**Background**

We sell farm equipment through dealers to growers and spraying contractors. They want a folding spraying drone that two people can carry from a pickup to a field edge. Returns in this trade come from leaks, corroded electrics and arms broken in transport, so dealers must be able to swap damaged parts.

**Goals**

- Carry 20 litres (20 kg) of liquid and spray 12 litres a minute over a swath of about 7 m.
- Weigh 26 kg without battery and draw 5.8 kW in a loaded hover.
- Lift at least 1.7 times the take-off weight at full throttle.
- Fit a 3.5 m square landing spot with the rotors turning.
- Fold by hand, without tools, to 1.2 x 0.95 x 0.85 m without battery, and report any arm that is not locked.
- Let one person take out the tank without tools, and report the liquid left in it.
- See obstacles ahead and the ground below, and give the pilot a picture from straight ahead to straight down.

**Constraints**

- Use our existing battery: 14 cells, 52.2 V, 6 kg, 350 A at most. It slides down between two side guides on to a blade connector.
- Withstand pesticide, fertiliser, daily hosing and storage at -20 C.
- Survive bumps and hard landings of 3 g with a full tank.
- Volume is 15,000 a year. Factory cost without battery should stay under 3,000 US dollars, for a shop price near 8,000.
- The maker is a metal and plastics parts shop with a hand assembly line. It has no tooling that unscrews threads out of a moulding, and it runs no carbon-filled plastics.

**Design reasoning**

**Lifting a full tank on 5.8 kW**

The budget is 26 kg of aircraft, 6 kg of battery and 20 kg of liquid: 52 kg. My piece-by-piece estimate is nearer 28.6 kg dry, so I size for 54.6 kg, or 536 N.

Hover power sets the rotors. Four of 1,372 mm sweep 5.9 m2, and the ideal power is 536^1.5 / sqrt(2 x 1.225 x 5.9) = 3.3 kW. Blades, motors and controllers must then be 56 % efficient together. Rotors of 1.1 m would need 4.1 kW and 70 %, which I do not trust. Six rotors of 1.12 m sweep the same area and could survive a dead motor, but they add two motors, controllers and folding arms. The cost aim decides for four, which leaves a hazard open: a stopped rotor brings the aircraft down. So people must be kept out of the field while it flies, and its software must keep it over the mapped field and away from anyone the radar or camera still sees, at a distance to be worked out.

The front rotors stand 1,752 mm apart and the rear ones 1,570, with 1,428 mm between the pairs. Front and rear discs clear each other by 59 mm in plan. The frame slopes 10.5 degrees toward the nose and the rear rotors sit 98 mm higher.

Lifting 1.7 times the weight takes 228 N a rotor, and I size for 257 N. With a blade efficiency of 0.7 that takes 3.1 kW, or about 14 N m at an estimated 2,100 rpm. A direct-drive outrunner with a 100 x 33 mm stator gives 12 N m steadily and 15 at peak, so a reducer would only add cost and wear. Its 17 mm shaft runs in two 6003 bearings, and the thrust bears on a lip in the die-cast base. The steel rotor ring is pressed and bonded to the aluminium cap, because the cap shrinks more in frost and the bond then carries the torque.

Carbon-filled blades are ruled out by the maker's plastics. I take PPS-GF40, which stays stiff when wet, where nylon softens. The blade's section twists about its quarter chord, so lift does not wind it up. Blades pivot between two clamp plates and fold beside each other.

**Folding three metres of rotor**

The front arms are 767 mm from root to rotor, but the fold pins on one side are only 566 mm apart. Two folded arms must therefore pass each other. The front ones swing back and rise 20 degrees into clips; the rear ones swing forward and fall 12 degrees into brackets. Telescopic arms would avoid the crossing, but the supply leads and spray hose would have to telescope too.

At full thrust a front arm brings 257 x 0.767 = 197 N m to its fold. The 48 x 2 mm carbon tube sees 56 MPa at the mouth of its socket. If the 10 mm pin took the whole moment, each bush would carry 5.8 kN on 10 x 12 mm: 48 MPa against 250.

The front pins lean 15 degrees, so thrust also tries to fold those arms, with about 46 N m, and the motor's reaction adds 14. At 72 mm from the pin that is 0.83 kN on the latch. A lever draws two stainless hooks over a catch pin and goes 9 degrees past dead centre. A sprung button then locks the lever, and a proximity sensor reports the shut hook. A threaded sleeve would be cheaper, but half a turn looks the same as tight.

Leads pass through the hollow root. Three loose turns in the tube pay out 85 mm, and folding needs 72.

**Carrying the loads between the arms**

A single cast frame would need a tool over 700 mm long. I use two die castings joined by two extruded 25 x 55 x 2 mm rails. One rail fits either side, and the wiring runs inside it. Where the tank bolts' holes weaken it to 3,210 mm3, full thrust gives 257 N x 0.634 m = 163 N m and 51 MPa. 6063-T6 takes about 170.

Each casting holds a sealed board bay between two bulkheads. The walls behind the forks are up to 6.5 mm thick, and most others 2.5 mm. Fork faces are milled and pin holes reamed in line.

The skids are bent hoops of 28 x 1.5 mm 6061. A 3 g landing on one corner is 1.6 kN. With 78 mm to the leg's knee this gives about 125 N m, or 159 MPa against about 240.

**Keeping the chemical where it belongs**

The tank is blow-moulded HDPE: one tool makes it in one hollow piece, with no halves to join afterwards. A float alone cannot say how much is left, so the tank stands on three load cells. A rigid clamp would spoil the weighing. Instead a spring bolt under each rail reaches over a ledge on the tank and stands 1.3 mm clear of it. A 3 g bump throws 23 kg upward with twice its weight, about 230 N a bolt. On a 20 x 3 mm bolt with a 14 mm lever that is 107 MPa, against 210 for stainless.

The cap and the sump nut are moulded plain, and their threads are turned afterwards, since the maker cannot unscrew them from a tool.

A pump with a shaft seal will one day drip. Mine turn their impellers through a closed wall by magnets. Six litres a minute at 1.4 bar is 14 W of work; 0.08 N m at 9,000 rpm gives 75 W, so 19 % efficiency is enough. The coupling holds 0.3 N m against a motor peak of 0.12.

Pressure nozzles on a boom would need more pressure and another folding structure. I hang a spinning-disc atomizer under each rear rotor. Throwing 0.1 kg/s off at 39 to 40 mm radius and 15,000 rpm would take 0.24 to 0.25 N m. The motor is rated at 0.25, which leaves nothing to spare, so the spray board holds the discs at 12,000 rpm. That takes 0.1 x 1,257 x 0.04^2 = 0.20 N m, and the drops get coarser. The lances hang on TPU stems that give when knocked.

**Sensing, wiring and sealing**

I buy the radars, cameras, radio link, flow meter, load cells and small motors, and the stators and magnets of the rotor motors. The nose radar's scanner needs about 0.006 N m to reach 900 rpm in a second, and its motor gives 0.03. The camera head weighs 42 g; even 10 mm off its axis it needs 0.004 N m of the tilt motor's 0.03.

The controllers limit each rotor motor to 77 A. Four of them, the 30 A spray fuse and the 5 A flight fuse add up to 343 A, inside the connector's 350. A power board in the tail feeds the arms. Each motor controller is potted in a finned case under its arm. The bays have foam gaskets, harness seals and membrane vents. The motors are left open for cooling, and their pods drain.

**Assembly and repair**

Rails and castings are glued and bolted first, then brackets, load cells, tank bolts and skids. Boards and harness follow, and the bays are shut. Arms arrive complete with motor and controller and are pinned into their forks. Covers, tank and blades come last. A dealer can replace a skid by its screws. An arm comes off by its fold pin, but the leads, and at the rear the hose, have to be threaded through the new one. Two bolts, two plugs and two hose unions free the tank by hand.

**What the sums leave open**

- **Dry mass, 26 kg:** missed, at an estimated 28.6 kg. I see no cheap way to shed 2.6 kg: would you take it at that weight? Two people would carry 14.3 kg each, which is to be tried.
- **20 litres:** the tank's room is about 22.5 litres, to be measured.
- **12 litres a minute and 7 m swath:** to be tested. At 12,000 rpm the atomizers' motors have a fifth of their torque to spare. The coarser drops are the weak spot.
- **Hover at 5.8 kW:** to be tested.
- **Thrust:** 4 x 257 / 536 = 1.9 times the weight by calculation, to be confirmed on a stand.
- **Landing spot:** met, 2,800 x 3,124 mm.
- **Folded size:** an estimated 1,036 x 828 x 737 mm, to be measured.
- **Folding:** it needs no tools, but the pull on levers and clips is to be measured. That the aircraft stands meanwhile isn't shown even on level ground, and order matters. With only the rear arms folded and no battery, the aircraft tips on its nose, so the front arms go first. Then its centre of mass is an estimated 10 to 25 mm inside the skids' rear end, so on a slope one side is folded at a time. Standing on a slope with both front arms folded is missed: the skids must be longer at the rear. The length has to be worked out, with the load that it brings on the rear casting, and it adds weight. The levers are printed under a clear coat, FOLD 1 in front and FOLD 2 at the rear, so that nobody starts with the rear arms. Unfolding runs the other way, rear arms first.
- **Lock report:** missed in one case. The sensor sees the hook, which hardly moves near dead centre, so a lever left just short of its lock can read as shut. A second sensor must see the lever itself in its locked place, and the rotors must stay off until both read shut. It can report through the arm's motor controller, so no further lead crosses the fold. Its place by the lever, its lead's way past the loose turns in the tube and its plug on that full board have to be worked out.
- **Tank removal:** met by hand with the tank empty, at about 3 kg. Full it weighs 23 kg, and a trial must show whether one person can lift that out. Accuracy of the weighing is to be tested.
- **Obstacles, ground and picture:** two radars and a stereo camera are fitted, their detection to be tested. The camera's travel from ahead to straight down is met: it turns 10.5 degrees up and 79.5 down from the sloping frame.
- **Battery:** its current is met, at 343 A against 350. Guides and connector are drawn, but their fit isn't shown: I need your pack's drawing to check them.
- **3 g:** to be tested in a drop. By hand sums the tank bolt and the skid's knee hold, but the knee's sum must be repeated for the longer skid.
- **Chemicals, hosing and -20 C:** to be tested.
- **Cost and volume:** not costed. Parts, tools and the line's hours at 15,000 a year have to be added up before release. Four rotors, direct drive, common rails, castings and mouldings serve it.

The model that follows has neither the lever sensor nor the longer skids. I hold back its release for these two, the distance from people, the cost, your pack's drawing and your answer on the weight.

design.py (build123d, millimetres) builds the pieces and their assembly, and ends with product, the parts list, where each made piece names the folder of its shop programs. Its other words: bodies: what moves as one, the first standing still; joins: how the copies of a body hold; joints: a tree, each at 0 in the pose drawn; stops: copies that meet at the end of a range; loops: pins that close a linkage; cables: drawn only; order: each copy with the way it comes from, and how far; show: about six seconds of the product at work; carries: the load of its use; yearly: how many are made in a year; spec: the ratings, loads, sizes and flows of such a product; drives: what moves each axis; tools: tool points with their payload; balances: it walks, flies, swims or balances; tolerances: datums, sizes and fits that matter, by piece. Part 1 of 5:

FILE: design.py
"""The nose points to -x. The frame slopes down toward the nose; the arms are level and the rotors upright."""

import math
from collections import defaultdict, namedtuple
from functools import cache

from build123d import *


# ---------------------------------------------------------------- sizes
# Layout. Frame coordinates have z = 0 on top of the rails.
FRAME_HEIGHT, FRAME_SLOPE = 433, 10.5
FRONT_ROTOR, REAR_ROTOR = (-714, -876), (714, -785)  # left side
FRONT_ROOT, REAR_ROOT = (-350, -201, 335), (262, -195, 433)  # the arm's axis, abreast of its fold pin
FRONT_STOW, REAR_STOW = (1.5, 20), (187.5, -11.8)  # bearing and rise of a folded left arm
FRONT_SPLAY, REAR_SPLAY = 14, -29  # of the folded blades from their arm while it folds
BLADE_BEARINGS = (-40.5, -18, 175, 131)  # front left, front right, rear left, rear right
BLADE_FOLD, BLADE_SWING = 92, {"A": 226, "B": 234}  # to straight out, and on until it meets the hub
DRAFT, CAST_DRAFT = 1, 1.5
COVER_WALL, WELL_D = 2.2, 9.5
WALL_BLEND, RIB_BLEND, SMALL_BLEND = 1.1, 1.4, 0.8  # inside corners of mouldings, half as large as their walls are thick

# Blades
BLADE_BOLT_RADIUS, BLADE_ROOT_D, BLADE_ROOT_T, BLADE_BORE = 41, 37, 9, 12.2
# Control sections of a blade (place, chord, pitch, fore and aft thickness, height): from the root to the widest place, and on to the tip
BLADE_WIDEST = (180, 77, 16, 7.2, 4.4, 1)
BLADE_SPANS = [[(5, 31, 0, 6.2, 6.2, 0), (50, 32, 9, 6.2, 6.2, 0), (85, 50, 21, 6.4, 6.4, 1), (125, 77, 18, 6.7, 6, 1), BLADE_WIDEST],
               [BLADE_WIDEST, (262.5, 77, 13, 7.95, 2, 1), (380, 63, 12, 8.5, 0.4, -2), (520, 47, 9, 7, 0.4, -3), (645, 32, 8, 4.5, 0.6, -4)]]
BLADE_FORE, BLADE_AFT = 0.25, 0.55  # shares of the chord; the section twists about its quarter chord, so that lift does not wind it up

# Faceted skins. A facet is a point on it and the bearing and rise of its normal; it is mirrored to the right side.
TANK_WALL, TANK_EDGE, TANK_BLEND, TANK_SEAM = 2.5, 12, 2.5, -80
TANK_SHOULDER = [((TANK_SEAM, 0, 126), 180, 83), ((TANK_SEAM, 0, 126), 0, 84), ((-298, 0, 60), 180, 0), ((86, 0, 60), 0, 0),
                 ((TANK_SEAM, -210, 80), 269, 0), ((TANK_SEAM, -210, 80), 271, 0), ((-298, -130, 60), 225, 0), ((86, -168, 60), 315, 0),
                 ((TANK_SEAM, -210, 108), 257, 62), ((TANK_SEAM, -210, 108), 282, 62), ((-298, 0, 88), 180, 52), ((-298, -130, 88), 222, 58),
                 ((86, 0, 90), 0, 45), ((86, -168, 88), 317, 55), ((TANK_SEAM, -210, 62), 269, -22), ((TANK_SEAM, -210, 62), 271, -22),
                 ((86, 0, 44), 0, -48), ((TANK_SEAM, 0, 8), 180, -89), ((TANK_SEAM, 0, 8), 0, -89)]
TANK_FLOOR = -150
TANK_HOPPER = [((0, 0, 40), 0, 90), ((-268, 0, 0), 180, -8), ((12, 0, 0), 0, -8), ((TANK_SEAM, -166, 0), 268, -10), ((TANK_SEAM, -166, 0), 272, -10),
               ((-268, -105, 0), 225, -10), ((-125, 0, TANK_FLOOR), 180, -49), ((-35, 0, TANK_FLOOR), 0, -35),
               ((TANK_SEAM, -46, TANK_FLOOR), 256, -46), ((TANK_SEAM, -46, TANK_FLOOR), 278, -46), ((0, 0, TANK_FLOOR), 0, -90)]
TANK_RECESS = [((-112, 0, 108), 0, -87), ((-112, 0, 108), 0, -35), ((-112, -78, 108), 266, -40), ((-330, 0, 0), 180, 0), ((0, 0, 170), 0, 90)]
FILLER, FILLER_D, FILLER_TOP, FILLER_THREAD = (-34, -80), 112, 144.4, 131.5
OUTLET_D, OUTLET_END, OUTLET_THREAD = 62, -172, -169
NECK_PITCH, NECK_TURNS, NECK_DEPTH, NECK_FLANK, NECK_START = 5, 2, 2.6, 15, 40  # trapezoidal threads
NECK_CREST, NECK_GROOVE, NECK_PLAY = 1.4, 1.9, 0.5  # widths at the neck's crest and at the cap's root, and the play on the radius
NECK_SHIFT, NECK_RELIEF = (NECK_GROOVE - NECK_CREST) / 2 + NECK_PLAY * math.tan(math.radians(NECK_FLANK)), 1.5 * NECK_PITCH  # the gasket pushes a cap on to one flank
NECK_LAND = 1.2  # between a cap's relief and its seat; it centres the gasket
NECK_CHAMFER = NECK_DEPTH + 0.1  # 45 degrees at both ends of a cap's thread, so that it runs out blunt

COVER_EDGE = 8
COWL_SEAM, SPINE_TOP, SPINE_SLOPE = -66, (-388, 0, 84), 13
COWL_WINGS = [((-330, 0, 54), 270, 87), ((-365, -80, 50), 194, 76), ((-320, -172, 45), 256, 42), ((-437, -150, 14), 228, 50), ((-300, -204, 0), 266, 20),
              ((-400, -184, -30), 236, 3), ((-474, -132, -30), 208, 3), ((-512, 0, -30), 180, 3), ((-282, 0, 0), 0, 3), ((0, 0, -110), 0, -90)]
VENT_FACET = ((-370, -57, 82), 267, 33)
COWL_SPINE = [((0, 0, 85), 0, 90), (SPINE_TOP, 180, 90 - SPINE_SLOPE), ((-535, 0, 38), 180, 48), ((-535, 0, 38), 180, 3), VENT_FACET,
              ((-534, -50, 36), 243, 25), ((-370, -110, 0), 270, 3), ((-290, 0, 0), 0, 3), ((0, 0, -100), 0, -90)]
COWL_BACK = [(-304, -130), (-234, -200), (-234, -260), (-100, -260), (-100, 260), (-234, 260), (-234, 200), (-304, 130)]  # follows the tank
COWL_HEM = [(-560, 27), (-531, 27), (-518, -6), (-512, -6), (-503, 11), (-475, 10), (-469, -12), (-467, COWL_SEAM), (-428, COWL_SEAM), (-420, -16), (-402, 9), (-260, 12), (-260, -150), (-560, -150)]
VENT_COUNT, VENT_PITCH, VENT_START, VENT_DRIFT = 9, 8, (-458, -76), 0.6

TAIL_SEAM = -72
TAIL_DECK = [((230, 0, 20), 0, 85), ((352, 0, -4), 0, 45), ((352, 0, -4), 0, 2), ((348, -150, -8), 300, 2), ((250, -180, 0), 270, 2), ((250, -120, 18), 290, 70), ((188, 0, 0), 180, 12), ((0, 0, -100), 0, -90)]
TAIL_SHOULDER = [((200, -150, 32), 0, 90), ((262, -150, 31), 0, 72), ((240, -198, 4), 270, 42), ((240, -200, 0), 270, 3), ((346, -162, -8), 293, 3), ((346, -160, -6), 298, 48),
                 ((349, -150, -8), 0, 3), ((186, -150, 0), 180, 6), ((188, -150, 24), 180, 50), ((230, -104, 20), 88, 45), ((230, -85, 0), 90, 3), ((0, 0, -110), 0, -90)]
TAIL_RAMP = [((212, 0, 38), 180, 54), ((212, 0, 38), 0, 68), ((187, 0, 0), 180, 6), ((212, -66, 38), 90, 25), ((212, -128, 38), 270, 25), ((280, 0, 0), 0, 3), ((0, 0, -40), 0, -90)]  # beside the connector
TAIL_HEM = [(160, 2.5), (312, -3.5), (326, -30), (330, TAIL_SEAM), (400, TAIL_SEAM), (400, -150), (160, -150)]
RTK_SEAT, RTK_D, RTK_HEIGHT = (253, -157, 38), 38, 26

# Frame
RAIL_W, RAIL_H, RAIL_WALL, RAIL_CORNER = 25, 55, 2, 3
FRAME_HALF, RAIL_FRONT, RAIL_REAR = 198, -302, 194
RAIL_Y, RAIL_INSIDE = FRAME_HALF - RAIL_W / 2, FRAME_HALF - RAIL_W
SPIGOT_LENGTH, SPIGOT_PLAY, TRAY_WALL = 54, 0.1, 2.5
SPIGOT_BORE, SPIGOT_THROAT, HARNESS_Y = (13.4, 40), (12, 26), RAIL_Y - 1  # the bore narrows where it passes the end wall
CORNER_WALL, CORNER_FLOOR, CORNER_FROM = 6.5, 4.5, (152, 168)  # behind a fork and over a leg; the end wall thickens between these two half widths
BAY_HALF, LID_T, FOAM_T, FOAM_FITTED = 104, 1.5, 2, 1.4  # the boards lie in sealed bays between two bulkheads
LID_TOP, LID_BOSS, LID_CORNER, BULKHEAD_END = FOAM_FITTED + LID_T, 6.6, 4, 314.5
LID_SCREW_Y = BAY_HALF + TRAY_WALL / 2 + LID_BOSS / 2 - 0.4
NOSE_LID_SCREWS, TAIL_LID_SCREWS, LID_EARS = (-317, -352, -420), (209, 259, 301), [(-450, -44), (-450, 44)]
# A harness seal: its place along the wall, and the diameters of its leads in rows from the rim down
NOSE_SEAL, TAIL_SEAL, HATCH_SEAL = (-386, [(2.5, 2.5, 3, 3), (2.5, 2.5, 4, 4), (4, 5, 2.5, 2.5)]), (233, [(4, 5, 5), (4, 5, 5)]), (0, [(2.5, 4, 3, 3, 2.5)])
SEAL_PITCH, SEAL_LIP = 9, 2.5
FRONT_BOLTS = [(RAIL_FRONT + 16, -42), (RAIL_FRONT + 42, -13)]
REAR_BOLTS = [(RAIL_REAR - 22, -13), (RAIL_REAR - 42, -42)]
HOLDER_SLEEVE, CROSS_SLEEVE = (4.2, 6), (5.3, 8)  # bore and outside; they keep the bolts from crushing the rails
HOLDER_WASHER, CELL_LEAD = (4.3, 9, 0.8), (-6, 8)  # ISO 7089 M4; place and diameter of the hole that passes a load cell's plug
CROSS_X, CROSS_W, CROSS_H, CROSS_PORTS = 27, 24, 44, 16
CROSS_BOLTS = [(CROSS_X, -RAIL_H / 2 + z) for z in (-CROSS_PORTS, CROSS_PORTS)]
FRONT_TRAY, REAR_TRAY = (-74, 6), (-88, 0)  # floor and rim
FRONT_END, REAR_END = (-446, -110), (330, -100)
FLOOR_BOSS = 8
NOSE_POST, NOSE_EARS = (-332, 0), [(-454, -99), (-454, 99)]
TAIL_POSTS, CONNECTOR_POSTS = [(310, -66), (310, 66)], [(216, -62), (216, 62)]
CHIN_SCREWS, BELLY_SCREWS = [(-424, -82), (-424, 82)], [(304, -42), (304, 42)]
CHIN_LEAD, BELLY_LEAD, METER_LEAD, TANK_SOCKETS = (-457, -38), (310, 0), (-117, -57), [(-138, -52), (138, -52)]
GROMMET_HOLE, DRAIN_D, VENT_HOLE = 8, 4, 10
PANEL_THREAD, PANEL_SOCKET, PANEL_PLUG = (16, 1.5), 13, 47  # M12 connector, IEC 61076-2-101: its thread in the wall, and how far socket and plug stand out
FRONT_DRAIN, REAR_DRAIN, CHIN_DRAIN, BELLY_DRAIN = (-420, -120), (218, -110), (-481, 40), (294, 60)  # at the low ends
NOSE_VENT, TAIL_VENT = (-410, 0), (212, 0)  # membranes in the bays' floors
BUFFER_D, BUFFER_H, BOARD_BUFFERS = 12, 6, [(0, -28), (0, 28)]  # they back the power board where plugs are pushed in
HATCH_SCREWS = [(-66, -46), (66, -46)]  # y, z
CELL_SIZE, CELL_SCREWS, CELL_BUTTON = (60, 20, 5), [(-23, -2.5), (23, -2.5)], (7, 13.9, 14, 6)  # button: offset, height, length and width
NOTCH_PLAY, NOTCH_EDGE = 1, 2.8  # round the buttons, which stand 5 mm deep in the tank's underside
REAR_CELL, FRONT_CELL = (20, -183, 0.8), (-289, 0, 2.6)  # the rear ones stand on the heads of rivet nuts
# A spring bolt under each rail holds the tank down. Its y runs inward from the rail's middle, its z down from its rivet nuts' heads
TANK_LOCK, TANK_LOCK_SCREWS = (-108, -RAIL_Y, -RAIL_H - REAR_CELL[2]), (22, 5)  # abreast of the tank's centre of mass
BOLT_FLANGE, BOLT_CASE, BOLT_WALL, BOLT_PLAY = (54, RAIL_W, 4), (24, RAIL_W, 10), 1.5, 0.05
BOLT_W, BOLT_T, BOLT_TRAVEL, BOLT_REACH = 20, 3, 16, 17  # shut, it reaches this far beyond the rail's inner face
BOLT_LUG, BOLT_GRIP = (10, 3, 3), 17  # the lug takes the spring and ends the travel; the tail is turned down for a finger
BOLT_FACE = BOLT_WALL + BOLT_PLAY + BOLT_T
LEDGE_EDGE, LEDGE_CORNER, LEDGE_LIP, LEDGE_GAP = 5, 6, 9, 1.3  # the tank's ledge stays clear of the bolt, so that the cells weigh all
LEDGE_X, LEDGE_Y = (-134, TANK_SEAM + LEDGE_EDGE), (-170, -152.5, -50)  # front and rear; rim, back and root
LEDGE_LEAD, LEDGE_FALL = 40, 10  # its underside pushes the bolt back on the way in, and drains to the sump
CLIP_X, CRADLE_X, CRADLE_TOP, HOLDER_W, HOLDER_WEB, HOLDER_FOOT, HOLDER_SCREW_Z = 79, -192, -47, 28, 3, 20, -12
CLIP_BACK, CLIP_MOUTH, CLIP_LIP, DETENT = 69, 42, 14, (17, -27.7)  # from the folded tube's axis; the detent's buffer stands 2.3 mm into its way
GUIDE_X, GUIDE_Z, GUIDE_DEPTH = (114, 184), (-RAIL_H, 38), 22
BATTERY_SEAT, BATTERY_WINDOW = -30, (16, 12, 16)  # the ledge's height; width, height and middle of the window

# Landing gear: corners of a hoop in its own plane, from the front leg's top to the rear one's
SKID_D, SKID_WALL, SKID_BEND, SKID_TRACK, SKID_LEAN = 28, 1.5, 62, 424, 9
SKID_PATH = [(-340, 270), (-379, 96), (-340, 0), (-230, 0), (-160, 72), (112, 72), (184, 0), (306, 0), (346, 101), (246, 366)]
SOCKET_D, SOCKET_BORE, SOCKET_DEPTH, SOCKET_FLANGE, SOCKET_RIB, SOCKET_BOLT = 35, 28.25, 40, 5.5, 4, 26  # the bore leaves room for glue
SOCKET_FEED = (18, 7)  # offset and diameter of the rib that leads the melt to the flange
FRONT_SOCKET_SCREWS = [(-323, -173), (-343, -135), (-380, -141)]
REAR_SOCKET_SCREWS = [(211, -176), (258, -140), (213, -125)]

# Fold, in coordinates of its pin: x along the arm, which folds toward +y
ARM_D, ARM_WALL, ARM_BORE, COLLAR_D = 48, 2, 48.25, 55  # the sockets leave room for glue
ARM_OFFSET, ARM_SKEW = 32, 5.4  # the tube passes beside the pin, and not quite square to it
COLLAR_START, SOCKET_FLOOR, COLLAR_END, ROOT_BOLT = 20, 24, 70, 56
TUBE_HOLE = 5.1  # close on the two M5 bolts, which set the rotor upright
PIN_D, BUSH_D, BUSH_LENGTH, BUSH_FLANGE, BUSH_PRESS = 10, 12, 12, 18, 0.06
KNUCKLE_HALF, KNUCKLE_W, HEEL = 22, 38, -14
FORK_GAP, FORK_HALF, FORK_WALL, FORK_FACED, FORK_DRAFT = 23.2, 30, -24, -15, 0.8
FORK_CUTTER, FORK_PASS = 16, 26  # the lands are milled this far to each side of the pin
FORK_LAND, EDGE_BREAK = 11, 0.3  # half the width of a land, and the chamfer round the outer ones
CATCH, LEVER_PIVOT, HOOK_PIVOT, HOOK_GUIDE = (-4, -72), (40, -71.5), (54, -68), (18, -66)  # shut, the hook's pull passes 2 mm inside the lever's pivot, 9 degrees past dead centre
BUTTON_AT, BUTTON_SLEEVE, BUTTON_PRESS, BUTTON_D, BUTTON_TRAVEL, LEVER_TOE = (63.8, -68), 6, 0.07, 4.8, 5, -60  # the safety catch stands through a cheek of the shut lever
BUTTON_SHOULDER, BUTTON_STEM, BUTTON_TOP = 6.5, 2.5, 14  # it locks below its shoulder; its stem stands above the hook, where a finger reaches it
BUTTON_SLOT = [(61.7, -66), (64.9, -66), (65.2, LEVER_TOE + 1), (58.8, LEVER_TOE + 1)]  # from the catch's hole to the lever's rim: only the stem passes
BUTTON_RAMP = (58, 66.2, -65.5, -61.5)  # from and to in x, and its foot and top in y; it presses the catch in as the lever shuts
LOCK_GAP = 1.2  # from the lock sensor to the shut hook, whose thin stainless edge it senses at a third of its range
LEVER_HALF, LUG_HALF, HOOK_T, LEVER_THROW = 8, 4.6, 3, 55
ECCENTRIC_D, ECCENTRIC_HALF, ECCENTRICITY, HOOK_HOLE = 7, LEVER_HALF + 0.15, 0.4, 4.1  # turning it sets the latch's pull
HOOK_SCREW = (HOOK_PIVOT[0], HOOK_PIVOT[1] - ECCENTRICITY)
LEVER_RIM = [(34, -66), (38, -62), (58, -62), (61, LEVER_TOE), (68, LEVER_TOE), (72, -62), (118, -66)]
LEVER_BACK = [(117.8, -70), (68, -80), (58, -80), (38, -77.5), (34.3, -74)]
HOOK_OUTLINE = [(-14, -62), (0, -58.1), (26, -60.6), (60, -62), (60, -74), (10, -72), (2, -68.7), (-7, -68.7), (-7, -75), (-14, -75)]
HOOK_CORNER, HOOK_SLOT, HOOK_SLIDE = 1.5, 4.2, 2

# Pod, from the point where the rotor's axis meets the arm's: x outward, z up
MOUNT_X, MOUNT_TOP, MOUNT_FLANGE, TUBE_END = (-42, 36), 34, 5, 32
MOTOR_SCREWS, CUP_SCREWS, CUP_SEAT = (24, 37), [(-20, -19), (-20, 19), (29, 0)], -37
POD_R, POD_RIM, POD_FLOOR, POD_TOP, POD_WALL = 66, 25, -58, 45, 2
POD_DRAINS = [(0, -30), (0, 30)]  # in the cup's floor, for rain and wash water that runs through the motor
POD_PANEL = (70, 36, 0.8)  # width, height and relief of the panel on the cup's outer face
ESC_X, ESC_LENGTH, ESC_W, ESC_FLOOR, ESC_WALL = -131, 126, 56, -46, 2.5
ESC_SCREWS, ESC_FINS, ESC_FIN_PITCH, SADDLE_RIBS = (49, 32), 13, 7, (9, 20)
ESC_BOARD, ESC_BOARD_HOLES, ESC_BOARD_Z = (114, 46), (52, 18), -40.8
ESC_SINK, FILLER_GAP, POTTING_TOP = (9, 46, -19, 19), 0.8, -34.4  # the pedestal under the bridge
SWITCH_HIGH, ESC_COIL, PIN_RELIEF = 2.3, (-52, -9), (10, 1.5)  # height of the transistors, place of the coil, and the wells for the phase pins' ends
LINK_CANS, LINK_CAN_D = [*((-41.2 + 11.2 * k, side * 15.6) for k in range(4) for side in (-1, 1)), (-18.8, 0), (-7.6, 0)], 10.4  # the DC link's capacitors
CUP_NOTCH, ESC_NOTCH = [(26, POD_RIM + 1), (24.3, -10), (14, -23), (13, -40, 4)], [(13.5, -17), (12.5, -33.5, 3)]  # for the tube, phase leads and hose
BOARD_T, BOARD_CORNER = 1.6, 3
ANTENNA_D, ANTENNA_END = 10, -157

# Motor: 36 slots, 42 poles
STATOR_D, STATOR_BORE, STATOR_Z, STACK, SLOTS, POLES = 100, 66, 50, 33, 36, 42
RING_D, RING_BORE, RING_Z, RING_PRESS = 112, 107, (46, 88), 0.09
SHAFT_D, SHAFT_END, SHAFT_HEAD, SHAFT_PRESS = 17, 35, (22, 3), 0.04
BEARING_D, BEARING_W, BEARING_Z = 35, 10, (38, 72)  # 6003
BEARING_SEAT = BEARING_D - 0.02  # N7
CIRCLIP_GROOVE = (16.2, 1.1)  # DIN 471, 17 x 1
BASE_D, BASE_TOP, BASE_LIP, LEAD_WINDOW = 100, 84.5, 29, 41.5
PHASE_D, PHASE_PITCH, SUPPLY_D, SIGNAL_D, LEAD_SLOT = 4.5, 6, 5, 3, (-59, -23, 11)  # leads, and their slot in the tube from the controller's middle
BELL_TOP, SPOKE_Z, BELL_NOSE, BELL_SPIGOT = 96, (89, 93), 22, 84
RING_SEAT_Z = (BELL_SPIGOT + RING_Z[1]) / 2  # where spigot and ring are gauged
FAN_D, FAN_VANES, FAN_SCREW_RADIUS = 134, 24, 43
CLAMP_T, PLATE_T, WASHER_D, WASHER_T, CLAMP_SCREW_RADIUS = 10, 4, 32, 1, 19
CLAMP_OUTLINE = [(56, -11, 11), (56, 11, 11), (0, 31, 30), (-56, 11, 11), (-56, -11, 11), (0, -31, 30)]  # x, y, corner radius
SLEEVE_D, SLEEVE_BORE, HUB_CAP_D, HUB_CAP_PLUG, HUB_CAP_SLIT = 12, 8.2, 42, 20, 9
BLADE_Z = BELL_TOP + CLAMP_T + WASHER_T + BLADE_ROOT_T / 2
DISC_SPRING, SPRING_FITTED = (12.2, 25, 0.7), 1  # DIN 2093 C 25, 1.6 high when free: 580 N
CLAMP_GAP = BLADE_ROOT_T + 2 * WASHER_T + SPRING_FITTED
SPACER = (30, BEARING_D - 0.1, BEARING_Z[1] - BEARING_Z[0] - BEARING_W, 0.4)  # bore, outside, length, chamfer
INNER_SPACER = (SHAFT_D + 0.1, 22, SPACER[2], 0.4)  # it backs the upper inner ring while the shaft is pressed in over a guide mandrel
PILOT_DEPTH, PILOT_ROOM, FACING = 3, 0.5, 0.4  # the retainer stands out of the base and centres it in the mount, clear of the bore's floor
RETAINER = (SPACER[0], BEARING_D - 0.06, BEARING_Z[0] - MOUNT_TOP + PILOT_DEPTH - PILOT_ROOM, 0.4)
ROTOR_RING = (RING_BORE, RING_D, RING_Z[1] - RING_Z[0], 0.4)
BLADE_SLEEVE = (SLEEVE_BORE, SLEEVE_D, CLAMP_GAP, 0.3)

# Spray lance and atomizer, in the pod's coordinates
STEM_END, STEM_BOLT, STEM_SCREW_RADIUS, KNEE = -138, -128, 16.5, -153
ATOMIZER_X, ATOMIZER_R, ATOMIZER_Z, LANCE_WALL = -78, 25, (-277, -207), 2.2
ATOMIZER_MOTOR, ATOMIZER_SEAT, ATOMIZER_DECK, FUNNEL_SCREW_Z = (35, 42), -209.5, (-255, -253), -273  # the deck parts the motor from the wet chamber
VALVE_X, VALVE_Z, VALVE_PORT, VALVE_TAIL = -40, -263, 11.4, 30
HOSE_D, HOSE_ON_TAIL, TAIL_D, HOSE_GRIP = 10, 11, 8.4, 9  # hose 7 x 10
DISC_D, DISC_Z, DISC_HUB, DISC_RIBS, DISC_TEETH = 80, -287, -268, 12, 36
SMALL_MOTOR_SCREWS = [(0, -9.5), (0, 9.5)]

# Pumps, along their axis from the sump's port
PUMP_Z, SUMP_PORT, METER_PORT, METER_INLET, METER_OUTLET, UNION_LENGTH = -206, 23, (9, 18, -22), -78, 46, 22
PUMP_FACE, PUMP_FLANGE, PUMP_END, PUMP_SCREW_RADIUS, PUMP_OUTLET = 20, 2.5, 72, 29, (42, 12)
PUMP_MOTOR, IMPELLER_D, IMPELLER_VANES = (36, 24), 37, 6
INNER_MAGNET, MAGNET_FLAT, SPINDLE_HEAD = (9, 22, 16), 3.6, -5.6
IMPELLER_T, IMPELLER_HUB, IMPELLER_FLANGE = 2, 17.7, 16
PUMP_BUSH, PUMP_BUSH_FLANGE, PUMP_BUSH_PRESS = (4.1, 6, 18), (8, 1), 0.04  # bore, outside and length; its flange bears the impeller's thrust on the spindle's head
SWITCH_SEAL, SWITCH_SEAT = (8, 14, 1.5), PUMP_Z - 14 + 1.2  # squeezed by a fifth
CAP_D, CAP_TOP, CAP_RIM, CAP_WALL, CAP_LUGS, GASKET_T, STRAINER_FLANGE, STRAINER_DEPTH = 130, 154, 129, 4.6, 6, 2, 1.5, 55
BREATHER_BORE = 6.5  # it lets in air as fast as both pumps draw, 12 litres a minute
STRAINER_SEAT = FILLER_TOP + 0.8 * GASKET_T  # it has a gasket on each face
SUMP_SEAT, CAP_ROOF = OUTLET_END - 0.8 * GASKET_T, STRAINER_SEAT + STRAINER_FLANGE + 0.8 * GASKET_T
UNION_SEAT, UNION_RIM, UNION_BORE = SUMP_SEAT - 3, TANK_FLOOR - 4, 52  # the sump's nut
CAP_GASKET, SUMP_GASKET = (106, 112.4), (52, 62)  # squeezed by a fifth

# Sensors and boards
RADAR_SEAT, RADOME_D, RADOME_H = (-455, 0, 100), 76, 88
RADAR_BOLTS = [(-10, 0), (-119, -29), (-119, 29)]  # on the spine's slope, from its top
HATCH = [((-507, 0, 0), 180, -14), ((-470, -128, -20), 209, -8), ((-470, -126, 0), 268, 0), ((-470, 0, 5), 180, 88), ((-470, 0, -65.5), 180, -88), ((-430, 0, 0), 0, 0)]
HATCH_BACK, LAMP_AT, LAMP_SIZE, STEREO_AT, STEREO_SEAT = -463, (93, -15), (44, 24), (38, -26), -488
CHIN_PLAN, CHIN_FLOOR = [(-396, -150), (-426, -168), (-471, -137), (-492, -58)], -84
BELLY_PLAN, BELLY_FLOOR = [(280, -128), (329, -170), (354, -158)], -100
CAMERA_AT, CAMERA_SCREWS, CAMERA_ARM = (-512, 0, -104), [(-468, -12), (-468, 12)], -26
RADAR_MOTOR, CAMERA_MOTOR, CAMERA_MOTOR_SCREWS = (40, 18), (26, 12), [(-7, 0), (7, 0)]
CONNECTOR_X, CONNECTOR_HALF, CONNECTOR_TOP = (196, 232), 48, 26
CONNECTOR_POLES, BATTERY_LEAD = [(sum(CONNECTOR_X) / 2, -17), (sum(CONNECTOR_X) / 2, 17)], 10  # 35 mm2
NOSE_BOARD, NOSE_BOARD_HOLES, NOSE_BOARD_X, BOARD_STACK = (80, 130), (35, 60), -390, 30
LINK_AT, LINK_SIZE, LINK_SCREWS = (-372, 84), (60, 30, 14), [(-36, 0), (36, 0)]
POWER_BOARD, POWER_BOARD_HOLES, POWER_BOARD_X = (66, 170), (27, 79), 263
ESC_PLUGS = {"plus": (-50.5, 0), "minus": (-40.5, 0), "signal": (-30, 0), "U": (27.6, -14), "V": (27.6, 0), "W": (27.6, 14)}
ARM_PLUG_PITCH, POWER_PIN, BATTERY_PIN = 12, 4.4, 7  # holes of the 120 A and 350 A contact pins
POWER_PLUGS = {"plus": (-17, -17), "minus": (-17, 17), "front left": (-14, -46), "front right": (-14, 46), "rear left": (14, -46), "rear right": (14, 46), "spray": (-12, -72), "flight": (-12, 72)}
AVIONICS_PLUGS = {"supply": (34, 46), "front left": (8, -59), "rear left": (21, -59), "front right": (8, 59), "rear right": (21, 59), "radar": (-34, 0), "link": (34, 28), "spray": (34, -30),
                  "left lamp": (-34, -44), "right lamp": (-34, 44), "front left lock": (-20, -59), "rear left lock": (-7, -59), "front right lock": (-20, 59), "rear right lock": (-7, 59),
                  "lower radar": (34, 14), "left satellite": (-14, -49), "right satellite": (-14, 49)}
SPRAY_PLUGS = {"supply": (22, -59), "avionics": (34, -30), "left pump": (-18, -59), "left atomizer": (2, -59), "right pump": (-18, 59), "right atomizer": (2, 59),
               "flow": (34, -46), "left cell": (24, -46), "right cell": (24, 46), "front cell": (34, 46)}

# Standard parts
TAP_DRILL = {2.5: 2.05, 3: 2.5, 4: 3.3, 5: 4.2, 6: 5, 8: 6.8}
PITCH = {2.5: 0.45, 3: 0.5, 4: 0.7, 5: 0.8, 8: 1.25, 10: 1.5}
BUTTON_HEAD = {3: (5.7, 1.65, 2), 4: (7.6, 2.2, 2.5), 5: (9.5, 2.75, 3), 8: (14, 4.4, 5)}  # ISO 7380: head, height, key
NUT = {3: (5.5, 4), 4: (7, 5), 5: (8, 6.2), 8: (13, 9.2), 10: (16, 5)}  # across flats, height


# ---------------------------------------------------------------- sketches and features
CUT, KEEP = Mode.SUBTRACT, Mode.INTERSECT
UP, DOWN = (0, 0, 1), (0, 0, -1)
SIDES = (-1, 1)
ACROSS = Plane.XZ  # sketches in x and z; heights run toward -y
ALONG = Plane.YZ  # sketches in y and z; heights run toward +x
Bore = namedtuple("Bore", "at along d depth thread reamed", defaults=(0, False))  # thread: its length


def heading(bearing, rise=0):
    a, b = math.radians(bearing), math.radians(rise)
    return Vector(math.cos(a) * math.cos(b), math.sin(a) * math.cos(b), math.sin(b))


def slope(angle):
    return math.tan(math.radians(angle))


def circle_of(radius, count, start=0):
    return [tuple(heading(start + 360 * k / count) * radius)[:2] for k in range(count)]


def corners(x, y):
    return [(-x, -y), (x, -y), (x, y), (-x, y)]


def both_sides(points):
    """The left half of an outline or pattern, followed by its mirror image."""
    return [*points, *((p[0], -p[1], *p[2:]) for p in reversed(points))]


def point(place, xyz):
    return tuple((place * Pos(*xyz)).position)


def way(place, xyz):
    return tuple((place * Pos(*xyz)).position - place.position)


def polygon(points, radius=0):
    """Corners are (x, y), or (x, y, radius) if they have a radius of their own."""
    area = sum(a[0] * b[1] - a[1] * b[0] for a, b in zip(points, [*points[1:], points[0]]))
    face = Face(Wire.make_polygon([p[:2] for p in (points if area > 0 else points[::-1])]))
    for x, y, own in (p for p in points if len(p) == 3):
        face = face.fillet_2d(own, [face.vertices().sort_by_distance((x, y, 0))[0]])
    return face.fillet_2d(radius, face.vertices()) if radius else face


def rectangle(x0, x1, y0, y1, radius=0):
    return polygon([(x0, y0), (x1, y0), (x1, y1), (x0, y1)], radius)


def centred(length, width, radius=0, at=(0, 0)):
    return rectangle(at[0] - length / 2, at[0] + length / 2, at[1] - width / 2, at[1] + width / 2, radius)


def inset(points, wall):
    return [tuple(e @ 0)[:2] for e in polygon(points).outer_wire().offset_2d(-wall, Kind.INTERSECTION).order_edges()] if wall else points


def notch(half):
    return polygon([*half, *((-p[0], *p[1:]) for p in reversed(half))])


def circles(d, centres=((0, 0),)):
    return [Face(Wire.make_circle(d / 2, Plane((x, y, 0)))) for x, y in centres]


def polar(sketch, count, start=0):
    return [sketch.rotate(Axis.Z, start + 360 * k / count) for k in range(count)]


def prisms(sketch, start, end, draft=0, on=Plane.XY):
    """A sketch's faces, extruded from height start to end over a plane; they narrow by the draft on the way."""
    solids = []
    for face in sketch if isinstance(sketch, list) else [sketch]:
        solid = Solid.extrude(face, (0, 0, abs(end - start)))
        if draft:
            solid = solid.draft(solid.faces().sort_by(Axis.Z)[1:-1], Plane.XY, draft)
        solids.append(on.location * Pos(0, 0, start) * (solid if end > start else solid.mirror(Plane.XY)))
    return solids


def pad(sketch, start, end, draft=0, on=Plane.XY):
    add(prisms(sketch, start, end, draft, on))


def pocket(sketch, start, end, draft=0, on=Plane.XY):
    add(prisms(sketch, start, end, draft, on), mode=CUT)


def turned(profile, on=Plane.XY, radius=0):
    return on.location * Solid.revolve(Plane.XZ.location * polygon(profile, radius), 360, Axis.Z)


def spin(profile, on=Plane.XY, radius=0, mode=Mode.ADD):
    """Revolves a half section of (radius, height) points about the plane's normal."""
    add(turned(profile, on, radius), mode=mode)


def ring(bore, outside, start, end, on=Plane.XY):
    spin([(bore / 2, start), (outside / 2, start), (outside / 2, end), (bore / 2, end)], on)


def drill(bores):
    """Drilled holes with their points; a thread is drawn at its major diameter."""
    tools = []
    for b in bores:
        core = (TAP_DRILL[b.d] if b.thread else b.d) / 2
        step = [(b.d / 2, b.thread), (core, b.thread)] if b.thread else []
        tools.append(turned([(0, 0), (b.d / 2, 0), *step, (core, b.depth), (0, b.depth + core / slope(59))], Plane(b.at, z_dir=b.along)))
    add(tools, mode=CUT)


def blend_creases(part, radius, where=lambda spot: True):
    """Rounds the hollow creases where bodies meet; where picks them by their middles."""
    solid, hollow, beside = part.part, [], defaultdict(list)
    for face in solid.faces():
        for edge in face.edges():
            beside[edge].append(face)
    for edge, pair in beside.items():
        spot = edge @ 0.5
        normals = [face.normal_at(spot) for face in pair]
        if len(normals) == 2 and where(spot) and normals[0].get_angle(normals[1]) > 5 and solid.is_inside(spot + (normals[0] - normals[1]).normalized() * 0.3):
            hollow.append(edge)
    fillet(hollow, radius)


def faceted(facets, edge, wall=0, mirrored=True):
    """The body inside all facets, its edges rounded; with a wall, the room inside it."""
    planes = [(Vector(p), heading(bearing, rise)) for p, bearing, rise in facets]
    if mirrored:
        planes += [(Vector(p.X, -p.Y, p.Z), Vector(n.X, -n.Y, n.Z)) for p, n in planes if abs(n.Y) > 1e-6]
    core = Solid.make_box(2000, 2000, 2000, Plane((-1000, -1000, -1000)))
    for p, n in planes:
        core = core.split(Plane(p - n * edge, z_dir=n), Keep.BOTTOM)
    return core.offset_3d([], edge - wall, kind=Kind.ARC)


# ---------------------------------------------------------------- skeleton
FRAME = Pos(0, 0, FRAME_HEIGHT) * Rot(0, -FRAME_SLOPE, 0)
IN_FRAME = FRAME.inverse()
Arm = namedtuple("Arm", "name front side hinge pod length fold stowed bearing hand")


def lay_out_arm(front, side, bearing):
    """side is -1 on the left; hand is 1 for a rotor that turns anticlockwise."""
    rotor, root, stow = (FRONT_ROTOR, FRONT_ROOT, FRONT_STOW) if front else (REAR_ROTOR, REAR_ROOT, REAR_STOW)
    root, tip = Vector(root[0], -side * root[1], root[2]), Vector(rotor[0], -side * rotor[1], root[2])
    out, stowed = (tip - root).normalized(), heading(-side * stow[0], stow[1])
    between = (out + stowed).normalized()
    lean = math.asin(math.sin(math.radians(-side * ARM_SKEW)) / between.dot(out))
    pin = out.cross(stowed).normalized() * math.cos(lean) + between * math.sin(lean)
    x, x_stowed = ((v - pin * v.dot(pin)).normalized() for v in (out, stowed))
    centre = root + pin.cross(x) * ARM_OFFSET
    return Arm(f"{'front' if front else 'rear'} {'left' if side < 0 else 'right'}", front, side, Plane(centre, x, pin).location, Plane(tip, out, UP).location,
               (tip - root).length, x.get_angle(x_stowed), Axis(centre - pin.cross(x_stowed) * ARM_OFFSET, stowed), bearing, side if front else -side)


ARMS = [lay_out_arm(k < 2, SIDES[k % 2], bearing) for k, bearing in enumerate(BLADE_BEARINGS)]
RADAR = Pos(*RADAR_SEAT) * Rot(0, FRAME_SLOPE, 0)
SPINE = Pos(*SPINE_TOP) * Rot(0, -SPINE_SLOPE, 0)
METER = (CROSS_X, 0, -(RAIL_H + CROSS_H) / 2)
LOCK_SENSOR = Pos(HOOK_OUTLINE[0][0] - LOCK_GAP, -73, 9.5) * Rot(0, 90, 0)  # over 6 mm from the open hook
SPRAY_DECK = Pos(NOSE_BOARD_X, 0, FRONT_TRAY[0] + TRAY_WALL + FLOOR_BOSS)
AVIONICS_DECK = SPRAY_DECK * Pos(0, 0, BOARD_T + BOARD_STACK)
POWER_DECK = Pos(POWER_BOARD_X, 0, REAR_TRAY[0] + TRAY_WALL + FLOOR_BOSS)
LINK_DECK = Pos(*LINK_AT, SPRAY_DECK.position.Z)


def tube_seat(side):
    """The tube's axis in an arm root."""
    return Pos(0, -ARM_OFFSET, 0) * Rot(0, side * ARM_SKEW, 0)


def hub_place(arm):
    """The clamp lies along x, and the folded blades point along y."""
    return Pos(arm.pod.position) * Rot(0, 0, arm.bearing - 90)


def pump_place(side):
    return Plane((TANK_SEAM, side * SUMP_PORT, PUMP_Z), (1, 0, 0), (0, side, 0)).location


def hoop_place(side):
    return Pos(0, side * SKID_TRACK / 2, SKID_D / 2) * Rot(90 + side * SKID_LEAN, 0, 0)


def leg_top(front, side):
    """In the frame: the end of a leg, with z running down it."""
    top, knee = (Vector(point(IN_FRAME * hoop_place(side), (*p, 0))) for p in (SKID_PATH[:2] if front else SKID_PATH[:-3:-1]))
    return Plane(top, Vector(way(IN_FRAME * hoop_place(side), UP)).cross(knee - top), knee - top).location


def socket_screws(front, side):
    return [(x, -side * y) for x, y in (FRONT_SOCKET_SCREWS if front else REAR_SOCKET_SCREWS)]


def stowed_at(arm, x):
    """Where a folded left arm crosses a station of the frame: out from the rail's face, and up."""
    start, along = Vector(point(IN_FRAME, arm.stowed.position)), Vector(way(IN_FRAME, arm.stowed.direction))
    spot = start + along * ((x - start.X) / along.X)
    return -spot.Y - FRAME_HALF, spot.Z


def rtk_seat(side):
    return Pos(RTK_SEAT[0], -side * RTK_SEAT[1], RTK_SEAT[2]) * Rot(0, FRAME_SLOPE, 0)


def nose_wall(z):
    return FRONT_END[0] + (FRONT_TRAY[1] - z) * slope(CAST_DRAFT)


# ---------------------------------------------------------------- frame
def rail_bores():
    """The same on both walls, so that one rail serves either side."""
    through = [Bore((x, -RAIL_W / 2, z), (0, 1, 0), d, RAIL_W + 1) for d, spots in ((5.5, FRONT_BOLTS + REAR_BOLTS), (CROSS_SLEEVE[1] + 0.2, CROSS_BOLTS)) for x, z in spots]
    holders = [Bore((x + side * HOLDER_FOOT, -RAIL_W / 2, HOLDER_SCREW_Z), (0, 1, 0), HOLDER_SLEEVE[1] + 0.2, RAIL_W + 1) for x in (CLIP_X, CRADLE_X) for side in SIDES]
    cell = [Bore((REAR_CELL[0] + x, 0, 0), DOWN, d, RAIL_WALL + 1) for x, d in ((CELL_SCREWS[0][0], 5), CELL_LEAD, (CELL_SCREWS[1][0], 5))]
    lock = [Bore((TANK_LOCK[0] + x, y, -RAIL_H), UP, 5, RAIL_WALL + 1) for x, y in corners(*TANK_LOCK_SCREWS)]
    return through + holders + cell + lock


@cache
def make_side_rail():
    with BuildPart() as part:
        with BuildSketch(Plane.YZ.offset(RAIL_FRONT)), Locations((0, -RAIL_H / 2)):
            RectangleRounded(RAIL_W, RAIL_H, RAIL_CORNER)
            RectangleRounded(RAIL_W - 2 * RAIL_WALL, RAIL_H - 2 * RAIL_WALL, RAIL_CORNER - RAIL_WALL, mode=CUT)
        extrude(amount=RAIL_REAR - RAIL_FRONT)
        drill(rail_bores())
    return part.part


def cross_hollow():
    x, z, boss = CROSS_W / 2 - 2.5, CROSS_H / 2 - 2.5, CROSS_PORTS - 4.5
    return both_sides([(-x, -z), (-4.5, -z), (-4.5, -boss - 2), (-2.5, -boss), (2.5, -boss), (4.5, -boss - 2), (4.5, -z), (x, -z)])


def cross_bores():
    ends = [Bore((0, side * RAIL_INSIDE, z * CROSS_PORTS), (0, -side, 0), 5, 18, 14) for side in SIDES for z in SIDES]
    return ends + [Bore((0, side * 42, -CROSS_H / 2), UP, 4, 15, 12.5) for side in SIDES]


@cache
def make_cross_member():
    with BuildPart() as part:
        pad(centred(CROSS_W, CROSS_H), -RAIL_INSIDE, RAIL_INSIDE, on=ACROSS)
        pocket(polygon(cross_hollow()), -RAIL_INSIDE, RAIL_INSIDE, on=ACROSS)
        drill(cross_bores())
    return part.part


def fork_places(front):
    return [IN_FRAME * arm.hinge for arm in ARMS if arm.front == front]


def tray_plan(front):
    """The left half of an end frame's rim: the rail's corner, both ends of the fork's wall, and the far corner."""
    a, b = (Vector(point(fork_places(front)[0], (FORK_WALL, y, 0))) for y in (0, CATCH[1] - 16))
    corner = a + (b - a) * ((-FRAME_HALF - a.Y) / (b.Y - a.Y))
    return [(RAIL_FRONT if front else RAIL_REAR, -FRAME_HALF), (corner.X, corner.Y), (b.X, b.Y), FRONT_END if front else REAR_END]


def tray_body(front, wall=0):
    """An end frame's tub; with a wall, the room in it."""
    floor, rim = FRONT_TRAY if front else REAR_TRAY
    return prisms(polygon(inset(both_sides(tray_plan(front)), wall)), rim + wall, floor + wall, CAST_DRAFT)[0]


def tray_room(front):
    """The walls are thick where they lead a fork's load round the corner into the end wall and the rail."""
    (floor, rim), plan = FRONT_TRAY if front else REAR_TRAY, tray_plan(front)
    thin, thick = ([min(inset(both_sides(plan), wall), key=lambda p: math.dist(p, spot)) for spot in plan] for wall in (TRAY_WALL, CORNER_WALL))
    half = [(thin[0][0], -CORNER_FROM[0]), (thick[0][0], -CORNER_FROM[1]), (*thick[0], 3), (*thick[1], 8), (*thin[2], 20), (*thin[3], 3)]
    return prisms(polygon(both_sides(half)), rim + 1, floor + TRAY_WALL, CAST_DRAFT)[0]


def fork_draw(at):
    """A fork leaves the die straight out to the side: along this plane's normal, in coordinates of its pin."""
    out = Vector(way(at.inverse(), (0, math.copysign(1, at.position.Y), 0)))
    return Plane((0, 0, 0), Vector(UP).cross(out), out)


def fork(at):
    """Two lugs round the fold pin and the catch pin, and the pads that the arm's heel butts on."""
    draw, start = fork_draw(at), -100
    back, aside = (draw.z_dir.rotate(Axis.Z, turn) * -25 for turn in (CAST_DRAFT, -CAST_DRAFT))
    grown = -start * slope(FORK_DRAFT)
    lug = [(-45, 24), (13, 11.5, 12), (10, -50, 30), (3, CATCH[1] - 6, 7), (3 + 2 * back.X, CATCH[1] - 6 + 2 * back.Y)]
    heel = [(HEEL + aside.X, -45 + aside.Y), (HEEL, -45), (HEEL, -51), (HEEL + back.X, -51 + back.Y)]
    with BuildPart() as part:
        for plan, half, low, high in ((lug, 150, FORK_GAP + 1, FORK_HALF - 0.8), (lug, FORK_LAND, FORK_GAP - 0.8, FORK_HALF + 0.8), (heel, 150, 16.5, FORK_GAP + 3)):
            for side in SIDES:
                plate = prisms(rectangle(-half - grown, half + grown, side * (low - grown), side * (high + grown)), start, 30, FORK_DRAFT, draw)[0]
                add(plate & prisms(polygon(plan), -40, 40)[0])
    return at * part.part


def cable_way(at):
    across, _, height = fork_draw(at).to_local_coords(Vector(FORK_WALL - 2, -ARM_OFFSET))
    return at * prisms(centred(32, 29, 9, (across, 0)), height + 18, height - 18, FORK_DRAFT, fork_draw(at))[0]


def board_screws(front):
    x, holes = (NOSE_BOARD_X, NOSE_BOARD_HOLES) if front else (POWER_BOARD_X, POWER_BOARD_HOLES)
    return [(x + u, v) for u, v in corners(*holes)]

def floor_threads(front):
    return [(5, both_sides(socket_screws(front, -1))), (4, CHIN_SCREWS if front else BELLY_SCREWS), (3, board_screws(front) + [point(LINK_DECK, spot)[:2] for spot in LINK_SCREWS] * front)]


def lid_screws(front):
    return both_sides([(x, -LID_SCREW_Y) for x in (NOSE_LID_SCREWS if front else TAIL_LID_SCREWS)])


def tray_posts(front):
    return [NOSE_POST] if front else TAIL_POSTS + CONNECTOR_POSTS


def seal_places(front):
    """Name, leads and place of each harness seal: on the rim, with y up and z off the wall's face."""
    rim, (x, leads) = (FRONT_TRAY[1], NOSE_SEAL) if front else (REAR_TRAY[1], TAIL_SEAL)
    places = [("Nose seal" if front else "Tail seal", leads, Pos(x, side * BAY_HALF - TRAY_WALL / 2, rim) * Rot(89.45, 0, 0)) for side in SIDES]
    return places + [("Hatch seal", HATCH_SEAL[1], Pos(FRONT_END[0], HATCH_SEAL[0], rim) * Rot(0, 0, -90) * Rot(90 + CAST_DRAFT, 0, 0))] * front


def seal_outline(leads, grown=0, top=0):
    half, depth = len(leads[0]) * SEAL_PITCH / 2 + grown, (len(leads) + 0.5) * SEAL_PITCH + grown
    return notch([(half + 2, top), (half + 1, -depth, 3 + grown)])


def seal_hole(leads, row, column):
    return (column - (len(leads[0]) - 1) / 2) * SEAL_PITCH, 1 - (row + 1) * SEAL_PITCH


def frame_bores(front):
    floor, rim = FRONT_TRAY if front else REAR_TRAY
    deep = TRAY_WALL + FLOOR_BOSS
    bores = [Bore((x, y, floor + deep), DOWN, d, *((8.3, 7.4) if d == 3 else (deep + 4, deep + 2))) for d, spots in floor_threads(front) for x, y in spots]
    bores += [Bore((x, y, rim + FOAM_FITTED), DOWN, 4, 11.5, 9.5) for x, y in tray_posts(front)]
    bores += [Bore((x, y, rim + FOAM_FITTED), DOWN, 3, 10, 8) for x, y in lid_screws(front) + LID_EARS * front]
    for at in fork_places(front):
        bores += [Bore(point(at, (x, y, FORK_HALF + 1.5)), way(at, DOWN), d, 2 * FORK_HALF + 5, reamed=True) for (x, y), d in (((0, 0), PIN_D), (CATCH, 6))]
        bores.append(Bore(point(at * LOCK_SENSOR, UP), way(at * LOCK_SENSOR, DOWN), 6.6, 17))
    bores += [Bore((x, side * FRAME_HALF, z), (0, -side, 0), 5.5, RAIL_W) for x, z in (FRONT_BOLTS if front else REAR_BOLTS) for side in SIDES]
    if front:
        bores += [Bore((nose_wall(z) - 0.5, y, z), (1, 0, 0), 4, 12, 10) for y, z in HATCH_SCREWS]
        bores += [Bore((FRONT_CELL[0] + x, y, FRONT_CELL[2]), DOWN, 3, 9, 7.5) for y, x in CELL_SCREWS]
    return bores


def end_frame(front, machined):
    """A bay for the boards between two corner boxes, each with a fork and a hollow spigot that leads the harness into a rail."""
    floor, rim = FRONT_TRAY if front else REAR_TRAY
    face, inward = (RAIL_FRONT, 1) if front else (RAIL_REAR, -1)
    forks, lid = [fork(at) for at in fork_places(front)], rim + FOAM_FITTED
    w, h = RAIL_W - 2 * (RAIL_WALL + SPIGOT_PLAY), RAIL_H - 2 * (RAIL_WALL + SPIGOT_PLAY)
    with BuildPart() as part:
        add(forks)
        pocket(polygon(both_sides([(face + inward * 50, -250), (face - inward * 4.5, -250), (face - inward * 2.7, -RAIL_Y)])), -150, 150)
        add(tray_body(front))
        for side in SIDES:
            pad(centred(w, h, 2, (side * RAIL_Y, -RAIL_H / 2)), face - inward * 3, face + inward * SPIGOT_LENGTH, 0.55, ALONG)
        add(tray_room(front), mode=CUT)
        for side, at in zip(SIDES, fork_places(front)):
            bulkhead = prisms(centred(1000, TRAY_WALL, at=(0, side * BAY_HALF)), rim, floor, -0.55)
            sole = prisms(rectangle(-500, 500, side * BAY_HALF, side * FRAME_HALF), floor, floor + CORNER_FLOOR)
            gusset = prisms(rectangle(BULKHEAD_END, 500, side * BAY_HALF, side * FRAME_HALF), rim, floor, -0.55)
            add([wall & tray_body(front, 1) for wall in bulkhead + sole + gusset * (not front)])
            pocket(centred(*SPIGOT_BORE, 3, (side * HARNESS_Y, -RAIL_H / 2)), face + inward * SPIGOT_LENGTH, face, 0.55, ALONG)
            pocket(centred(*SPIGOT_THROAT, 4.5, (side * HARNESS_Y, -RAIL_H / 2)), face, face - inward * 11.5, 0.55, ALONG)
            add(cable_way(at), mode=CUT)
        for _, leads, at in seal_places(front):
            pocket(seal_outline(leads, top=0.5), 1, -TRAY_WALL - 2, on=Plane(at))
        for d, spots in floor_threads(front):
            pad(circles(2 * d + 0.5, spots), floor + 1, floor + TRAY_WALL + FLOOR_BOSS, 2)
        pad(circles(LID_BOSS, lid_screws(front)), lid, floor + 1, -0.55)
        pad(circles(16, tray_posts(front)), floor + 1, rim, CAST_DRAFT)
        pad(circles(8, tray_posts(front)), rim, lid, 3)  # the lid stops on these lands
        pocket(circles(10.5, tray_posts(front)), floor, rim - 5, CAST_DRAFT)
        pocket(circles(DRAIN_D, both_sides([FRONT_DRAIN if front else REAR_DRAIN])) + circles(VENT_HOLE + 0.2, [NOSE_VENT if front else TAIL_VENT]), floor + CORNER_FLOOR, floor, DRAFT)
        if front:
            pad(rectangle(-36, 36, FRONT_CELL[2] - 6, FRONT_CELL[2] + 0.05, 1), face - 2, FRONT_CELL[0] + 12, 0.55, ALONG)  # ledge for the front load cell
            pocket(circles(GROMMET_HOLE + 0.3, [METER_LEAD]) + circles(PANEL_THREAD[0] + 0.6, TANK_SOCKETS), face, face - 5, 2, ALONG)
            pad([rectangle(x - 6, x + 10, y - 7, y + 7, 2) for x, y in NOSE_EARS], rim, rim - 4, 3)
            pocket(circles(4.4, NOSE_EARS), rim, rim - 4, 2)
            pad([rectangle(x - 4.5, x + 6, y - 5, y + 5, 2) for x, y in LID_EARS], rim, rim - 4, 3)
            pad(circles(LID_BOSS, LID_EARS), rim, lid, 3)
            pad([rectangle(nose_wall(floor) + 1, nose_wall(floor) + 7, y - 5, y + 5) for y, _ in HATCH_SCREWS], floor + 1, HATCH_SCREWS[0][1] + 7, 0.55)
        else:
            pocket(circles(GROMMET_HOLE + 0.2, [BELLY_LEAD]), floor, floor + TRAY_WALL, 3)
            pad(circles(BUFFER_D + 3, [(POWER_BOARD_X + x, y) for x, y in BOARD_BUFFERS]), floor + 1, floor + TRAY_WALL + FLOOR_BOSS - BUFFER_H, 3)
        if machined:
            reach = FORK_PASS + FORK_CUTTER / 2
            for at in fork_places(front):
                for low, high in ((-FORK_GAP, FORK_GAP), *((side * FORK_HALF, side * (FORK_HALF + FORK_CUTTER + 3)) for side in SIDES)):
                    pocket(rectangle(-reach, reach, low, high, FORK_CUTTER / 2), FORK_FACED, 20, on=Plane(at * ALONG.location))
            drill(frame_bores(front))
    return part.part


@cache
def make_front_frame(machined=True):
    return end_frame(True, machined)


@cache
def make_rear_frame(machined=True):
    return end_frame(False, machined)


def lid_outline(front):
    half = LID_SCREW_Y + 5
    if front:
        return both_sides([(RAIL_FRONT + 1, -half), (FRONT_END[0] - 1, -half), (FRONT_END[0] - 1, -70), (LID_EARS[0][0] - 5, -54), (LID_EARS[0][0] - 5, -36), (FRONT_END[0] - 3, -24)])
    return both_sides([(RAIL_REAR - 0.5, -half), (REAR_END[0] + 1, -half)])


def lid_holes(front):
    return [(3.4, lid_screws(front) + LID_EARS * front), (4.5, tray_posts(front)), (BATTERY_LEAD + 6, [] if front else CONNECTOR_POLES)]


@cache
def make_bay_lid(front):
    with BuildPart() as part:
        with BuildSketch():
            add(polygon(lid_outline(front), LID_CORNER))
            add([hole for d, spots in lid_holes(front) for hole in circles(d, spots)], mode=CUT)
        extrude(amount=LID_T)
    return part.part


def foam_outline(front):
    ends = (RAIL_FRONT + 0.5, FRONT_END[0] - 0.5) if front else (RAIL_REAR - 0.5, REAR_END[0] + 0.5)
    return both_sides([(x, LID_BOSS / 2 + 0.1 - LID_SCREW_Y) for x in ends])


def foam_holes(front):
    return [(8.2, tray_posts(front)), (BATTERY_LEAD, [] if front else CONNECTOR_POLES)]


@cache
def make_lid_gasket(front):
    """Closed-cell foam under the whole lid; the rim, the posts and the harness seals press 30 % into it."""
    with BuildPart() as part:
        with BuildSketch():
            add(polygon(foam_outline(front), LID_CORNER / 2))
            add([hole for d, spots in foam_holes(front) for hole in circles(d, spots)], mode=CUT)
        extrude(amount=FOAM_T)
    return part.part


def make_harness_seal(leads):
    """It is threaded on the harness before the plugs are crimped, and bedded in its notch with sealant."""
    with BuildPart() as part:
        pad(seal_outline(leads, SEAL_LIP), 0, 1.5, DRAFT)
        pad(seal_outline(leads), 0, -TRAY_WALL, DRAFT)
        pocket([circles(d - 0.1, [seal_hole(leads, row, column)])[0] for row, line in enumerate(leads) for column, d in enumerate(line)], 1.5, -TRAY_WALL)
    return part.part


@cache
def make_landing_hoop():
    with BuildPart() as part:
        with BuildLine() as path:
            FilletPolyline(*SKID_PATH, radius=SKID_BEND)
        with BuildSketch(Plane((*SKID_PATH[0], 0), UP, Vector(SKID_PATH[1]) - Vector(SKID_PATH[0]))):
            Circle(SKID_D / 2)
            Circle(SKID_D / 2 - SKID_WALL, mode=CUT)
        sweep(path=path.wire())
        drill(hoop_bores())
    return part.part


def hoop_bores():
    ends = [(Vector(top), Vector(knee)) for top, knee in (SKID_PATH[:2], SKID_PATH[:-3:-1])]
    return [Bore(tuple(top + (knee - top).normalized() * SOCKET_BOLT + Vector(0, 0, SKID_D / 2)), DOWN, 5.5, SKID_D + 1) for top, knee in ends]


def socket_floor(front, side):
    """The frame's underside, seen from a leg's socket."""
    return leg_top(front, side).inverse() * Pos(0, 0, (FRONT_TRAY if front else REAR_TRAY)[0])


def socket_bores(front, side):
    at = socket_floor(front, side)
    return [Bore((0, -SOCKET_D / 2 - 1, SOCKET_BOLT), (0, 1, 0), 5.5, SOCKET_D + 3), *(Bore(point(at, (x, y, 0)), way(at, DOWN), 5.5, SOCKET_FLANGE + 0.5) for x, y in socket_screws(front, side))]


@cache
def make_leg_socket(front, side, machined=True):
    """Ribs between its screws lead a leg's bending into the flange."""
    floor = socket_floor(front, side)
    spots = [Vector(point(floor, (x, y, -SOCKET_FLANGE))) for x, y in socket_screws(front, side)]
    xs, ys = ([*(tuple(p)[k] + s * 7.5 for p in spots for s in SIDES), -21, 21] for k in (0, 1))
    with BuildPart() as part:
        pad(rectangle(min(xs), max(xs), min(ys), max(ys), 9), -45, 20, 0.55)
        split(bisect_by=Plane(floor).offset(-SOCKET_FLANGE))
        for a, b in zip(spots, spots[1:]):
            toe = (a + b) / 2
            reach, bearing = math.hypot(toe.X, toe.Y) + 4, math.degrees(math.atan2(toe.Y, toe.X))
            flank = prisms(polygon([(0, -40), (reach, -40), (reach, toe.Z - 3), (SOCKET_D / 2 - 1, SOCKET_BOLT - 6), (0, SOCKET_BOLT - 6)]), -5, 5, on=ACROSS)[0]
            add(Rot(0, 0, bearing) * (flank & prisms(centred(200, SOCKET_RIB + 1), -40, SOCKET_BOLT, DRAFT)[0]))
        pad(circles(SOCKET_D + 1.5), -30, SOCKET_DEPTH, 0.6)
        pad(circles(SOCKET_FEED[1], [(SOCKET_FEED[0], 0)]), -30, SOCKET_DEPTH, 0.55)
        split(bisect_by=Plane(floor), keep=Keep.BOTTOM)
        pocket(circles(SOCKET_BORE - 0.5), SOCKET_DEPTH, 0.4, 0.55)
        pocket(circles(SKID_D + 1), -30, -3, DRAFT)
        spin([(0, SOCKET_DEPTH - 1.5), (SOCKET_BORE / 2 - 0.7, SOCKET_DEPTH - 1.5), (SOCKET_BORE / 2 + 0.8, SOCKET_DEPTH), (0, SOCKET_DEPTH)], mode=CUT)
        if machined:
            pocket(circles(SOCKET_BORE), SOCKET_DEPTH, 0)
            drill(socket_bores(front, side))
    return part.part


def holder_bores():
    return [Bore((5, HOLDER_SCREW_Z, side * HOLDER_FOOT), (-1, 0, 0), 4.5, 6) for side in SIDES]


def holder(stem, centre):
    """Half a seat for a folded arm, on a ribbed stem. x runs out from the rail's face, y up, z along the rail."""
    r = ARM_D / 2 + 0.25
    pad(polygon(stem), 0, HOLDER_W / 2 - 1, DRAFT)
    pocket(polygon(inset(stem, 3.2)), HOLDER_W / 2, HOLDER_WEB / 2, DRAFT)
    pad(rectangle(0, 4, HOLDER_SCREW_Z - 20, HOLDER_SCREW_Z + 18), 0, HOLDER_FOOT + 7, 0.55)
    pad(circles(2 * r + 9, [centre]), 0, HOLDER_W / 2, DRAFT)
    spin([(0, 0), (r, 0), (r + 2.5, HOLDER_W / 2), (0, HOLDER_W / 2)], Plane((*centre, 0)), mode=CUT)
